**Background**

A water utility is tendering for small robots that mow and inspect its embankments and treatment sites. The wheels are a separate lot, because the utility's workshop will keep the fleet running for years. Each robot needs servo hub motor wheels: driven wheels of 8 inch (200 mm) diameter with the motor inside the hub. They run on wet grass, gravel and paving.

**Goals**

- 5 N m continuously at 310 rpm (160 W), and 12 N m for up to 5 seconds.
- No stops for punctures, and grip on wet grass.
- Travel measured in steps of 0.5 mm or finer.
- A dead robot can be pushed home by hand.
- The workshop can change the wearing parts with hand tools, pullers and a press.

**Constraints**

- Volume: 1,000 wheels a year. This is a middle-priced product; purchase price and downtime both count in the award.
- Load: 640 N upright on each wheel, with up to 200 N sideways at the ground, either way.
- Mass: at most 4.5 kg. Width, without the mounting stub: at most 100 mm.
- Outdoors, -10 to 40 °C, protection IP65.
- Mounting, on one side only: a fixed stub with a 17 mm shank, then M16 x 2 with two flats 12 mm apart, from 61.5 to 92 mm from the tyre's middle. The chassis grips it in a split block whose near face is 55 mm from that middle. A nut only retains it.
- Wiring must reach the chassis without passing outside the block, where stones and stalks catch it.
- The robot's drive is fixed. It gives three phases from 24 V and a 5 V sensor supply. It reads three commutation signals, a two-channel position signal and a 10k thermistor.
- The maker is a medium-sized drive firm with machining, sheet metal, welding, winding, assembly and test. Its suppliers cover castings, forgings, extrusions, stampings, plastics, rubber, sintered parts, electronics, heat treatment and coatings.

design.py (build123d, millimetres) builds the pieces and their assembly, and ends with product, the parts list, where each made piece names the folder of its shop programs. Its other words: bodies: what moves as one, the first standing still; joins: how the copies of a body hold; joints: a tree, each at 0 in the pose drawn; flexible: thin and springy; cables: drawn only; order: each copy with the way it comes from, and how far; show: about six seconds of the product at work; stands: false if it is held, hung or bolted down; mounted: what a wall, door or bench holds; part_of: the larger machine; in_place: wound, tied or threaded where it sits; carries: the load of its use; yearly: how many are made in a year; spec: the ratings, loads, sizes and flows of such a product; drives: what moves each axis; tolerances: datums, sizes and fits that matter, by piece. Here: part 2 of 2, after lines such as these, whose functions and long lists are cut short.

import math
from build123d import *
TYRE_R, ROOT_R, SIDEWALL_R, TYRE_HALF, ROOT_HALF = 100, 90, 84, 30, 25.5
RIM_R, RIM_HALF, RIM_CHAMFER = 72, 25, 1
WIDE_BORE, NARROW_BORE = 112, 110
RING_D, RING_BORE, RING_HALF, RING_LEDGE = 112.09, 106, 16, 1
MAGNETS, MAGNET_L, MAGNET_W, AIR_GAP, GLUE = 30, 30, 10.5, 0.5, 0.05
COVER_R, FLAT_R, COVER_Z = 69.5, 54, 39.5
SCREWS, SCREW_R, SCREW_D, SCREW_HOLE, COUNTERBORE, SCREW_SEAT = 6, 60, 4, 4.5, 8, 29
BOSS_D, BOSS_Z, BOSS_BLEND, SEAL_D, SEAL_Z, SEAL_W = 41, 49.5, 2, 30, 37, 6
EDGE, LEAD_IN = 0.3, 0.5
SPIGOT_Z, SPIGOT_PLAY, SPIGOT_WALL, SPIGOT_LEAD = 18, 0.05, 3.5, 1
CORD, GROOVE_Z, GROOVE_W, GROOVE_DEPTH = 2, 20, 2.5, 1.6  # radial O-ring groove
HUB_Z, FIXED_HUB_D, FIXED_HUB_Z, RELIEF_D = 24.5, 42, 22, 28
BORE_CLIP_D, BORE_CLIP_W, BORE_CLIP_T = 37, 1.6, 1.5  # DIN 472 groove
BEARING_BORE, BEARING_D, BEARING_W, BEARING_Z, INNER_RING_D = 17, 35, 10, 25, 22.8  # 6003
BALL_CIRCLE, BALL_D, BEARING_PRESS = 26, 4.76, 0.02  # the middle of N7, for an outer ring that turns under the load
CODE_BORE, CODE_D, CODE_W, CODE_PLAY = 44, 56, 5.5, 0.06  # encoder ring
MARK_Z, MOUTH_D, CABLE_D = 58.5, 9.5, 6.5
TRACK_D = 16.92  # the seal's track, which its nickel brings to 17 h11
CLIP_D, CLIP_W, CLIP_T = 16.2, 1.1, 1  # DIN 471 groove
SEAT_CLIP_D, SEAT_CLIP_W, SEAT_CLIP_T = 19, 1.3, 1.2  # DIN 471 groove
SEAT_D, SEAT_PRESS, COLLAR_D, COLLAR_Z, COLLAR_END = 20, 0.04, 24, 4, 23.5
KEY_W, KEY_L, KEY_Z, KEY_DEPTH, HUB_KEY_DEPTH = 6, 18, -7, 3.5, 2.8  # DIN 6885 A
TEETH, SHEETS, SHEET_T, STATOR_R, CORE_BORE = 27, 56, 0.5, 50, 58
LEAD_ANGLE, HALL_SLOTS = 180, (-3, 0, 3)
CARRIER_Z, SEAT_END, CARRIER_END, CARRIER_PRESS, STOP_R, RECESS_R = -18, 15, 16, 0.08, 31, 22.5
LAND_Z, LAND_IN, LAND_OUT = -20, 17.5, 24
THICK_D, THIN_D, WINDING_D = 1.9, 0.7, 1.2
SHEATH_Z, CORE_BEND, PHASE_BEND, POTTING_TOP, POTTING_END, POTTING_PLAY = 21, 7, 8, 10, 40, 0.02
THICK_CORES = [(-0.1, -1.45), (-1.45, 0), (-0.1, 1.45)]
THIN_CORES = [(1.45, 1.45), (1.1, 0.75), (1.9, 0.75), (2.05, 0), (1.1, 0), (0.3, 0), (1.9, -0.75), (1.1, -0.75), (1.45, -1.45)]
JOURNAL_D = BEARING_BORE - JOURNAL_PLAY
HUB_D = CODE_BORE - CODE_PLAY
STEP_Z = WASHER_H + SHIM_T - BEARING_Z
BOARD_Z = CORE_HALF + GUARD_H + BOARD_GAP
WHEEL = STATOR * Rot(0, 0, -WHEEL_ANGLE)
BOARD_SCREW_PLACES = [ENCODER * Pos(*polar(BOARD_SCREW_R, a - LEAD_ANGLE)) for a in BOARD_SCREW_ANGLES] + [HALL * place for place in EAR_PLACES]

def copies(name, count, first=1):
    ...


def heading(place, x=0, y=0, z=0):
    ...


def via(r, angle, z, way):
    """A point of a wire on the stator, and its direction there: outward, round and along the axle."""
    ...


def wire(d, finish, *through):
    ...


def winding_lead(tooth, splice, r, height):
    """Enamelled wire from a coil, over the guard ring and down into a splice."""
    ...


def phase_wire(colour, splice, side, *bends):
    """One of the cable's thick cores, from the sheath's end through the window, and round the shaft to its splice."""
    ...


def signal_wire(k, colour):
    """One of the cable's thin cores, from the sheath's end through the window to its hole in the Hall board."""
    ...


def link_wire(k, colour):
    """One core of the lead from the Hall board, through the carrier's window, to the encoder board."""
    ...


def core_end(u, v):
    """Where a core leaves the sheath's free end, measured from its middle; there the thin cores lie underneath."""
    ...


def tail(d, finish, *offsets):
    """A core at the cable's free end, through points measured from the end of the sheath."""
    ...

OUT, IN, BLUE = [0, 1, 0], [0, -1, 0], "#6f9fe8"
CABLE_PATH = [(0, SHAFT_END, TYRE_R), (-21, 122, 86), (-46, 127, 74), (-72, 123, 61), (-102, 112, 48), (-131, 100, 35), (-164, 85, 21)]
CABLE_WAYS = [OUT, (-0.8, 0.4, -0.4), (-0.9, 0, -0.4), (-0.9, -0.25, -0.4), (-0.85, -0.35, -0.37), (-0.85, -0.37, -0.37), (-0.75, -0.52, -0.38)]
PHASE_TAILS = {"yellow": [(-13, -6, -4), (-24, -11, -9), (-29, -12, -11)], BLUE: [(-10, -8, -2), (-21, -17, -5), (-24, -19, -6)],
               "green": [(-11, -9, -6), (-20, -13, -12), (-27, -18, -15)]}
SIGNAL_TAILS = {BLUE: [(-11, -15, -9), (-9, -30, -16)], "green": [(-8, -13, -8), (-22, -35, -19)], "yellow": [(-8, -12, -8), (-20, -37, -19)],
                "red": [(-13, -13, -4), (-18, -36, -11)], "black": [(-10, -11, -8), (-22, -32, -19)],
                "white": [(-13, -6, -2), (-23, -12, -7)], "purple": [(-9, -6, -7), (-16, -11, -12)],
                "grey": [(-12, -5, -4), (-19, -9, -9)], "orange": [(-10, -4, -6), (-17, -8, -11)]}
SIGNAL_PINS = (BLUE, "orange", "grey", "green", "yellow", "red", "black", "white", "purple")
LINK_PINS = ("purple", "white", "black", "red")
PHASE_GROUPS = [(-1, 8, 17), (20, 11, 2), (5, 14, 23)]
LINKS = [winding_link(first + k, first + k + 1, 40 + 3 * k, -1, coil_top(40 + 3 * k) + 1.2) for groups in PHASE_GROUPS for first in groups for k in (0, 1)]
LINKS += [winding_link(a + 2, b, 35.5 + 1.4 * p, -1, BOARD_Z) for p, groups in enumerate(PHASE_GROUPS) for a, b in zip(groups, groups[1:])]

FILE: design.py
LEADS = [winding_lead(groups[0], p, 27, BOARD_Z + 0.5) for p, groups in zip((0, 2, 1), PHASE_GROUPS)] + [winding_lead(groups[-1] + 2, 3, 27.5 + 1.4 * (p % 2), BOARD_Z + 0.5) for p, groups in enumerate(PHASE_GROUPS)]

SHEET_NAMES, LINER_NAMES, COIL_NAMES = copies("Stator lamination", SHEETS), copies("Slot liner", TEETH), copies("Stator coil", TEETH)
MAGNET_NAMES = copies("North magnet", MAGNETS // 2) + copies("South magnet", MAGNETS // 2)
COVER_SCREWS, BOARD_SCREWS = copies("Cover screw, thread lock", 2 * SCREWS), copies("Board screw, thread lock", len(BOARD_SCREW_PLACES))
SEAL = "radial shaft seal 17x30x6 TC, twin lip, NBR, with stainless garter spring"
LEAD_GLUE = "neutral-cure silicone adhesive for electronics, 180 C"
SPLICE = "closed-end crimp splice 2 to 4 mm2, 25 A, tinned copper in a 150 C sleeve"

product = {
    "name": "Servo hub motor wheel, 8 inch",
    "yearly": 1000,
    "part_of": "mobile robot",
    "stands": False,
    "mounted": ["Shaft-1"],
    "pieces": {
        "Tyre": {"folder": "tyre", "material": "rubber NR", "finish": "#414146 rubber"},
        "Rim": {"folder": "rim", "material": "aluminium A356", "finish": "aluminium"},
        "Rotor ring": {"folder": "rotor_ring", "material": "mild steel S235", "finish": "zinc steel"},
        "Closed cover": {"folder": "closed_cover", "material": "aluminium 6061-T6", "finish": "#26262b anodised"},
        "Shaft cover": {"folder": "shaft_cover", "material": "aluminium 6061-T6", "finish": "#26262b anodised"},
        "Shaft": {"folder": "shaft", "material": "alloy steel 42CrMo4", "finish": "nickel"},
        "Stator carrier": {"folder": "stator_carrier", "material": "aluminium 6063-T6", "finish": "aluminium"},
        "Stator lamination": {"folder": "stator_lamination", "material": "electrical steel M400-50A", "finish": "steel"},
        "Slot insulator": {"folder": "slot_insulator", "material": "PA6-GF30", "finish": "#86a03c plastic"},
        "Hall board": {"folder": "hall_board", "material": "FR4", "finish": "green plastic"},
        "Encoder board": {"folder": "encoder_board", "material": "FR4", "finish": "green plastic"},
        "Stator coil": {"bought": "enamelled copper winding wire 0.6 mm, class 180: 13 turns of 4 strands, 24 V motor winding", "material": "copper", "finish": "copper", "grams": 10.3},
        "Slot liner": {"bought": "aramid slot insulation paper 0.18 mm, class 180", "material": "aramid paper", "finish": "#e8dfc0 plastic", "grams": 0.16},
        "North magnet": {"bought": "NdFeB N38SH arc magnet 30 x 10.5 x 2.45, nickel plated, north inside, marked red", "material": "NdFeB", "finish": "nickel", "grams": 5.8},
        "South magnet": {"bought": "NdFeB N38SH arc magnet 30 x 10.5 x 2.45, nickel plated, south inside", "material": "NdFeB", "finish": "nickel", "grams": 5.8},
        "Encoder ring": {"bought": "bonded NdFeB ring magnet 56 x 44 x 5.5, 16 poles in a sine round its face", "material": "NdFeB", "finish": "dark grey plastic", "grams": 31},
        "Bearing inner ring": {"bought": "BEARING 6003"},
        "Bearing outer ring": {"bought": "BEARING 6003"},
        "Shaft seal": {"bought": SEAL, "material": "rubber NBR", "finish": "black rubber", "grams": 5},
        "Seal garter": {"bought": SEAL, "material": "stainless steel 304", "finish": "stainless steel", "grams": 0.4},
        "Shaft cover O-ring": {"bought": "ORING 108x2"},
        "Closed cover O-ring": {"bought": "ORING 106x2"},
        "Cover screw, thread lock": {"bought": "ISO4762 M4x12", "finish": "blackened steel"},
        "Board screw, thread lock": {"bought": "ISO7380 M3x6", "material": "stainless steel 304", "finish": "stainless steel"},
        "Key": {"bought": "parallel key DIN 6885 A 6x6x18", "material": "steel C45", "finish": "steel", "grams": 4.7},
        "Ring pin": {"bought": "ISO2338 4x20"},
        "Bearing circlip": {"bought": "circlip DIN 471 17x1", "material": "spring steel", "finish": "blackened steel", "grams": 0.8, "flexible": True},
        "Carrier circlip": {"bought": "circlip DIN 471 20x1.2", "material": "spring steel", "finish": "blackened steel", "grams": 1.3, "flexible": True},
        "Bore circlip": {"bought": "circlip DIN 472 35x1.5", "material": "spring steel", "finish": "blackened steel", "grams": 3.5, "flexible": True},
        "Wave washer": {"bought": "crest-to-crest wave spring washer 17.4 x 22 x 0.3, 3 turns, free height 5.2, 40 N at 2.5", "material": "spring steel", "finish": "steel", "grams": 1, "flexible": True},
        "Shim washer": {"bought": "shim washer DIN 988 17x24x1", "material": "spring steel", "finish": "steel", "grams": 1.7},
        "Splice sleeve": {"bought": SPLICE, "material": "PA6", "finish": "white plastic", "grams": 0.2},
        "Splice terminal": {"bought": SPLICE, "material": "copper", "finish": "tin", "grams": 0.9},
        "Hall sensor": {"bought": "Hall latch DRV5013, flat TO-92, 2.5 to 38 V", "finish": "black plastic", "grams": 0.12},
        "Thermistor": {"bought": "NTC thermistor 10k, B 3950, leaded bead, 150 C", "finish": "black plastic", "grams": 0.05},
        "Signal lead glue": {"bought": LEAD_GLUE, "material": "silicone", "finish": "white rubber", "grams": 0.4},
        "Link lead glue": {"bought": LEAD_GLUE, "material": "silicone", "finish": "white rubber", "grams": 0.2},
        "Encoder lead glue": {"bought": LEAD_GLUE, "material": "silicone", "finish": "white rubber", "grams": 0.1},
        "Cable potting": {"bought": "polyurethane potting resin, 130 C", "material": "resin", "finish": "black plastic", "grams": 2},
        "Cable grommet": {"bought": "rubber cable grommet sleeve 6.5 x 10 x 6, EPDM", "material": "rubber EPDM", "finish": "black rubber", "grams": 0.3},
    },
    "bodies": {
        "stator": ["Shaft-1"],
        "wheel": ["Tyre-1", "Rim-1", "Rotor ring-1", "Shaft cover-1", "Closed cover-1", "Shaft cover O-ring-1", "Closed cover O-ring-1", "Encoder ring-1", "Shaft seal-1", "Seal garter-1",
                  "Bore circlip-1", "Ring pin-1", *copies("Bearing outer ring", 2), *MAGNET_NAMES, *COVER_SCREWS],
    },
    "joins": [
        ["Tyre-1", "Rim-1", "overmould"], *[[name, "Rotor ring-1", "glue"] for name in MAGNET_NAMES],
        ["Rotor ring-1", "Rim-1", "press"],  # shrunk into the heated rim with retaining compound, so that it passes the O-ring's seat without scoring it
        ["Ring pin-1", "Rim-1", "press"],  # it clocks the ring, and carries the torque if a hot rim eases the fit
        ["Bearing outer ring-1", "Shaft cover-1", "press"], ["Bearing outer ring-2", "Closed cover-1", "press"],  # with retaining compound, since a hot cover eases the fit
        ["Shaft seal-1", "Shaft cover-1", "press"], ["Encoder ring-1", "Closed cover-1", "glue"],
        ["Key-1", "Shaft-1", "press"], ["Stator carrier-1", "Shaft-1", "press"], ["Cable potting-1", "Shaft-1", "glue"], ["Cable grommet-1", "Shaft-1", "press"],
        *[[upper, lower, "press"] for lower, upper in zip(SHEET_NAMES, SHEET_NAMES[1:])],  # the interlocks
        *[[name, "Stator carrier-1", "press"] for name in SHEET_NAMES],  # the whole pack in one stroke
        *[[name, "Slot insulator-1", "glue"] for name in COIL_NAMES],  # the winding's varnish, which also bonds liners and insulators to the core
        *[[liner, coil, "glue"] for liner, coil in zip(LINER_NAMES, COIL_NAMES)],
        ["Slot insulator-1", SHEET_NAMES[-1], "glue"], ["Slot insulator-2", SHEET_NAMES[0], "glue"],
        *[[name, "Stator carrier-1", "glue"] for name in copies("Splice sleeve", 4)],
        *[[name, COIL_NAMES[TEETH // 2 + slot + k], "glue"] for name, slot in zip((*copies("Hall sensor", 3), "Thermistor-1"), (*HALL_SLOTS, HALL_SLOTS[-1])) for k in (0, 1)],
        *[[name, "Hall board-1", "solder"] for name in (*copies("Hall sensor", 3), "Thermistor-1")],
        ["Signal lead glue-1", "Hall board-1", "glue"], ["Link lead glue-1", "Hall board-1", "glue"], ["Encoder lead glue-1", "Encoder board-1", "glue"],  # neutral-cure silicone, which bonds as it cures
    ],
    "joints": [{"name": "wheel", "type": "hinge", "on": "stator", "moves": "wheel", "at": [0, 0, TYRE_R], "axis": OUT}],
    # Direct drive, 27 teeth and 30 poles; warm, 0.67 N m an ampere rms, 0.56 V s/rad between lines, 0.18 ohm and 0.5 mH a phase. It brakes electrically only.
    # 5 N m at 310 rpm (160 W) needs 21.6 V of the 24; unloaded it runs 370 rpm. Rated torque loses 30 W in the copper and heats the winding by about 60 K, to 100 C in air of 40 C.
    "drives": [{"joint": "wheel", "by": ["Stator coil-1", "Rotor ring-1"], "rated": 5, "peak": 12, "speed": 1860, "brake": False}],
    # Rails, both from the vehicle's servo drive, which also holds the fuse and the stop circuit:
    #   24 V, three phases, 7.4 A rated and 19 A peak: thick yellow, green and blue cores (1.25 mm2, FEP) to the splices of U, V and W; the fourth splice is the star point.
    #   5 V, 50 mA: thin red and black to the Hall board's J1, and on through the link lead to the encoder board, which makes its own 3.3 V.
    # Signals, all by J1 to the drive's inputs: Hall A, B, C (thin yellow, green, blue), encoder A, B (white, purple; 1,024 lines), thermistor (grey, orange).
    # The cable is made to order: 3 x AWG 16 and 9 x AWG 28 in thin-wall FEP (200 C), laid up to 4.8 across, taped, in a 125 C polyurethane sheath 0.8 thick. The link lead is the same AWG 28.
    "cables": [
        wire(CABLE_D, "black rubber", via(0, 0, SHEATH_Z, (0, 0, 1)), *[["stator", list(p), list(way)] for p, way in zip(CABLE_PATH, CABLE_WAYS)]),
        *[tail(THICK_D, f"{colour} plastic", core_end(*core), *path[:-1]) for core, (colour, path) in zip(THICK_CORES, PHASE_TAILS.items())],
        *[tail(1.2, "tin", *path[-2:]) for path in PHASE_TAILS.values()],
        *[tail(THIN_D, f"{colour} plastic", core_end(*core), *SIGNAL_TAILS[colour]) for core, colour in zip(THIN_CORES, SIGNAL_PINS)],
        phase_wire("yellow", 0, 1, via(18, 100, 15, (-0.2, -1, -0.1)), via(18.5, 48, 12, (0.15, -1, 0))),
        *[phase_wire(colour, splice, side, via(21, side * 120, 12, (0, -side, -0.5))) for colour, splice, side in ((BLUE, 1, 1), ("green", 2, -1))],
        *[signal_wire(k, colour) for k, colour in enumerate(SIGNAL_PINS)],
        *[link_wire(k, colour) for k, colour in enumerate(LINK_PINS)],
        *LINKS, *LEADS,
    ],
    "order": [
        {"group": "pack", "steps": [  # stacked in the die
            {"put": SHEET_NAMES[:1]},
            *[{"put": [name], "from": OUT, "travel": 2} for name in SHEET_NAMES[1:]]]},
        {"group": "core", "steps": [
            {"put": ["Stator carrier-1"]},
            {"put": ["@pack"], "from": OUT, "travel": 40},
            {"put": ["Slot insulator-1"], "from": OUT, "travel": 10},
            {"put": ["Slot insulator-2"], "from": IN, "travel": 10},
            {"put": LINER_NAMES, "from": OUT, "travel": 40},
            *[{"put": [name], "in_place": "wound"} for name in COIL_NAMES]]},
        {"group": "hall", "steps": [
            {"put": ["Hall board-1"]},
            {"put": [*copies("Hall sensor", 3), "Thermistor-1"], "from": IN, "travel": 10}]},
        {"group": "encoder", "steps": [
            {"put": ["Encoder board-1"]},
            {"put": ["Encoder lead glue-1"], "in_place": "poured"}]},  # once the link lead is soldered in
        {"group": "closed cover", "steps": [
            {"put": ["Closed cover-1"]},
            {"put": ["Bearing inner ring-2", "Bearing outer ring-2"], "from": OUT, "travel": 25},
            {"put": ["Encoder ring-1"], "from": OUT, "travel": 15},
            {"put": ["Closed cover O-ring-1"], "from": OUT, "travel": 10}]},
        {"group": "rotor", "steps": [
            {"put": ["Rim-1"]},
            {"put": ["Ring pin-1"], "from": heading(WHEEL, x=1), "travel": 25},
            {"put": ["Rotor ring-1"], "from": OUT, "travel": 50},
            {"put": ["Tyre-1"], "in_place": "poured"},  # laid on raw and cured in its mould
            {"put": MAGNET_NAMES[:MAGNETS // 2], "from": OUT, "travel": 50},
            {"put": MAGNET_NAMES[MAGNETS // 2:], "from": OUT, "travel": 50}]},
        {"group": "shaft cover", "steps": [
            {"put": ["Shaft cover-1"]},
            {"put": ["Bearing inner ring-1", "Bearing outer ring-1"], "from": IN, "travel": 25},
            {"put": ["Bore circlip-1"], "from": IN, "travel": 15},
            {"put": ["Shaft cover O-ring-1"], "from": IN, "travel": 10}]},
        {"put": ["Shaft-1"]},
        {"put": ["Cable grommet-1"], "from": OUT, "travel": 12},  # over the cable, once that is fed through
        {"put": ["Cable potting-1"], "in_place": "poured"},
        {"put": ["Key-1"], "from": [1, 0, 0], "travel": 15},
        {"put": ["@core"], "from": IN, "travel": 60},
        {"put": ["Carrier circlip-1"], "from": IN, "travel": 20},
        *[{"put": [f"Splice sleeve-{k}", f"Splice terminal-{k}"], "from": OUT, "travel": 35} for k in range(1, 5)],
        {"put": ["@hall"], "from": OUT, "travel": 20},
        {"put": BOARD_SCREWS[2:], "from": OUT, "travel": 15},
        {"put": ["@encoder"], "from": IN, "travel": 25},  # its lead goes ahead, through the carrier's window
        {"put": BOARD_SCREWS[:2], "from": IN, "travel": 15},
        *[{"put": [name], "in_place": "poured"} for name in ("Signal lead glue-1", "Link lead glue-1")],  # once both leads are soldered into the Hall board, from above, and tested
        {"put": ["@shaft cover"], "from": OUT, "travel": 80},
        {"put": ["Bearing circlip-1"], "from": OUT, "travel": 60},
        {"put": ["@rotor"], "from": IN, "travel": 80},  # on a sleeve in the rim's open bore, which slides along a rod screwed into the shaft's end
        {"put": COVER_SCREWS[:SCREWS], "from": OUT, "travel": 25},  # all twelve crosswise, to 2 N m
        {"put": ["Shim washer-1"], "from": IN, "travel": 15},
        {"put": ["Wave washer-1"], "from": IN, "travel": 15},
        {"put": ["@closed cover"], "from": IN, "travel": 25},
        {"put": COVER_SCREWS[SCREWS:], "from": IN, "travel": 25},
        {"put": ["Shaft seal-1", "Seal garter-1"], "from": OUT, "travel": 60},  # over a sleeve that covers thread and flats
    ],
    "show": [{"move": {"wheel": 720}, "seconds": 2.5}, {"move": {"wheel": 630}, "seconds": 0.7}, {"move": {"wheel": 540}, "seconds": 0.7}, {"move": {"wheel": 0}, "seconds": 2.1}],
    "carries": [{"on": ["Tyre-1"], "newtons": 640, "way": [0, 0, 1]}],
    "tolerances": {
        **{cover: {"general": "ISO 2768-mK", "datums": [[COVER_R - 2, 0, RIM_HALF], [(bore - SPIGOT_PLAY) / 2, 0, RIM_HALF - 1]],
                   "features": [{"at": [(BEARING_D - BEARING_PRESS) / 2, 0, BEARING_Z + BEARING_W / 2], "size": "JS7", "position": 0.03, "ra": 0.8},
                                {"at": [(bore - SPIGOT_PLAY) / 2, 0, RIM_HALF - 1], "size": "js7"}, {"at": [RELIEF_D / 2 + 2, 0, BEARING_Z + BEARING_W], "place": 0.04}, *own]}
           for cover, bore, own in (
               ("Shaft cover", WIDE_BORE, [{"at": [SEAL_D / 2, 0, SEAL_Z + SEAL_W / 2], "size": "H8", "position": 0.05, "ra": 1.6},
                                           {"at": [BORE_CLIP_D / 2 - LEAD_IN, 0, BEARING_Z - BORE_CLIP_W], "place": 0.04}]),
               ("Closed cover", NARROW_BORE, [{"at": [0, HUB_D / 2, HUB_Z + CODE_W / 2], "size": "js8", "position": 0.05}]))},
        "Rim": {"general": "ISO 2768-mK", "datums": [[RIM_R - 2, 0, RIM_HALF], [0, WIDE_BORE / 2, GROOVE_Z]],
                "features": [*[{"at": [0, bore / 2, side * GROOVE_Z], "size": "JS7", "ra": 1.6} for bore, side in ((WIDE_BORE, 1), (NARROW_BORE, -1))], {"at": [RIM_R - 2, 0, -RIM_HALF], "place": 0.05}]},
        "Rotor ring": {"general": "ISO 2768-mK", "features": [{"at": [0, RING_D / 2, 0], "size": "js7"}]},
        "Stator carrier": {"general": "ISO 2768-mK", "datums": [[0, SEAT_D / 2 + 3, COLLAR_Z], [0, SEAT_D / 2, KEY_Z]],
                           "features": [{"at": [0, SEAT_D / 2, KEY_Z], "size": "JS7"}, {"at": [0, (CORE_BORE + CARRIER_PRESS) / 2, 0], "size": "js7"},
                                        {"at": [0, SEAT_D / 2 + 3, CARRIER_Z], "place": 0.03}, {"at": [LAND_IN + 1, 0, LAND_Z], "place": 0.05}]},
        "Shaft": {"general": "ISO 2768-mK", "datums": [[0, JOURNAL_D / 2 + 1, BEARING_Z], [JOURNAL_D / 2, 0, BEARING_Z + BEARING_W / 2]],
                  "features": [{"at": [0, (SEAT_D + SEAT_PRESS) / 2, KEY_Z], "size": "js6"}, {"at": [TRACK_D / 2, 0, SEAL_Z + SEAL_W / 2], "size": "js8", "ra": 0.4},
                               *[{"at": [JOURNAL_D / 2, 0, side * (BEARING_Z + BEARING_W / 2)], "size": "js6", "ra": 0.4} for side in (1, -1)],
                               {"at": [0, CLIP_D / 2 + 0.2, BEARING_Z + BEARING_W + CLIP_W], "place": 0.05}, {"at": [0, JOURNAL_D / 2 + 0.6, STEP_Z], "place": 0.05},
                               {"at": [0, COLLAR_D / 2 - 1, COLLAR_Z], "place": 0.03}, {"at": [0, SEAT_CLIP_D / 2 + 0.25, CARRIER_Z - SEAT_CLIP_W], "place": 0.03}]},
    },
    "spec": {"grams": 3900, "volts": 24, "watts": 160, "ip": 65, "rpm": 310, "use": "vehicle, outdoor", "celsius": [-10, 40], "mates": [["Shaft-1", "M16"]],
             "loads": [{"joint": "wheel", "newton_metres": 12}]},
}
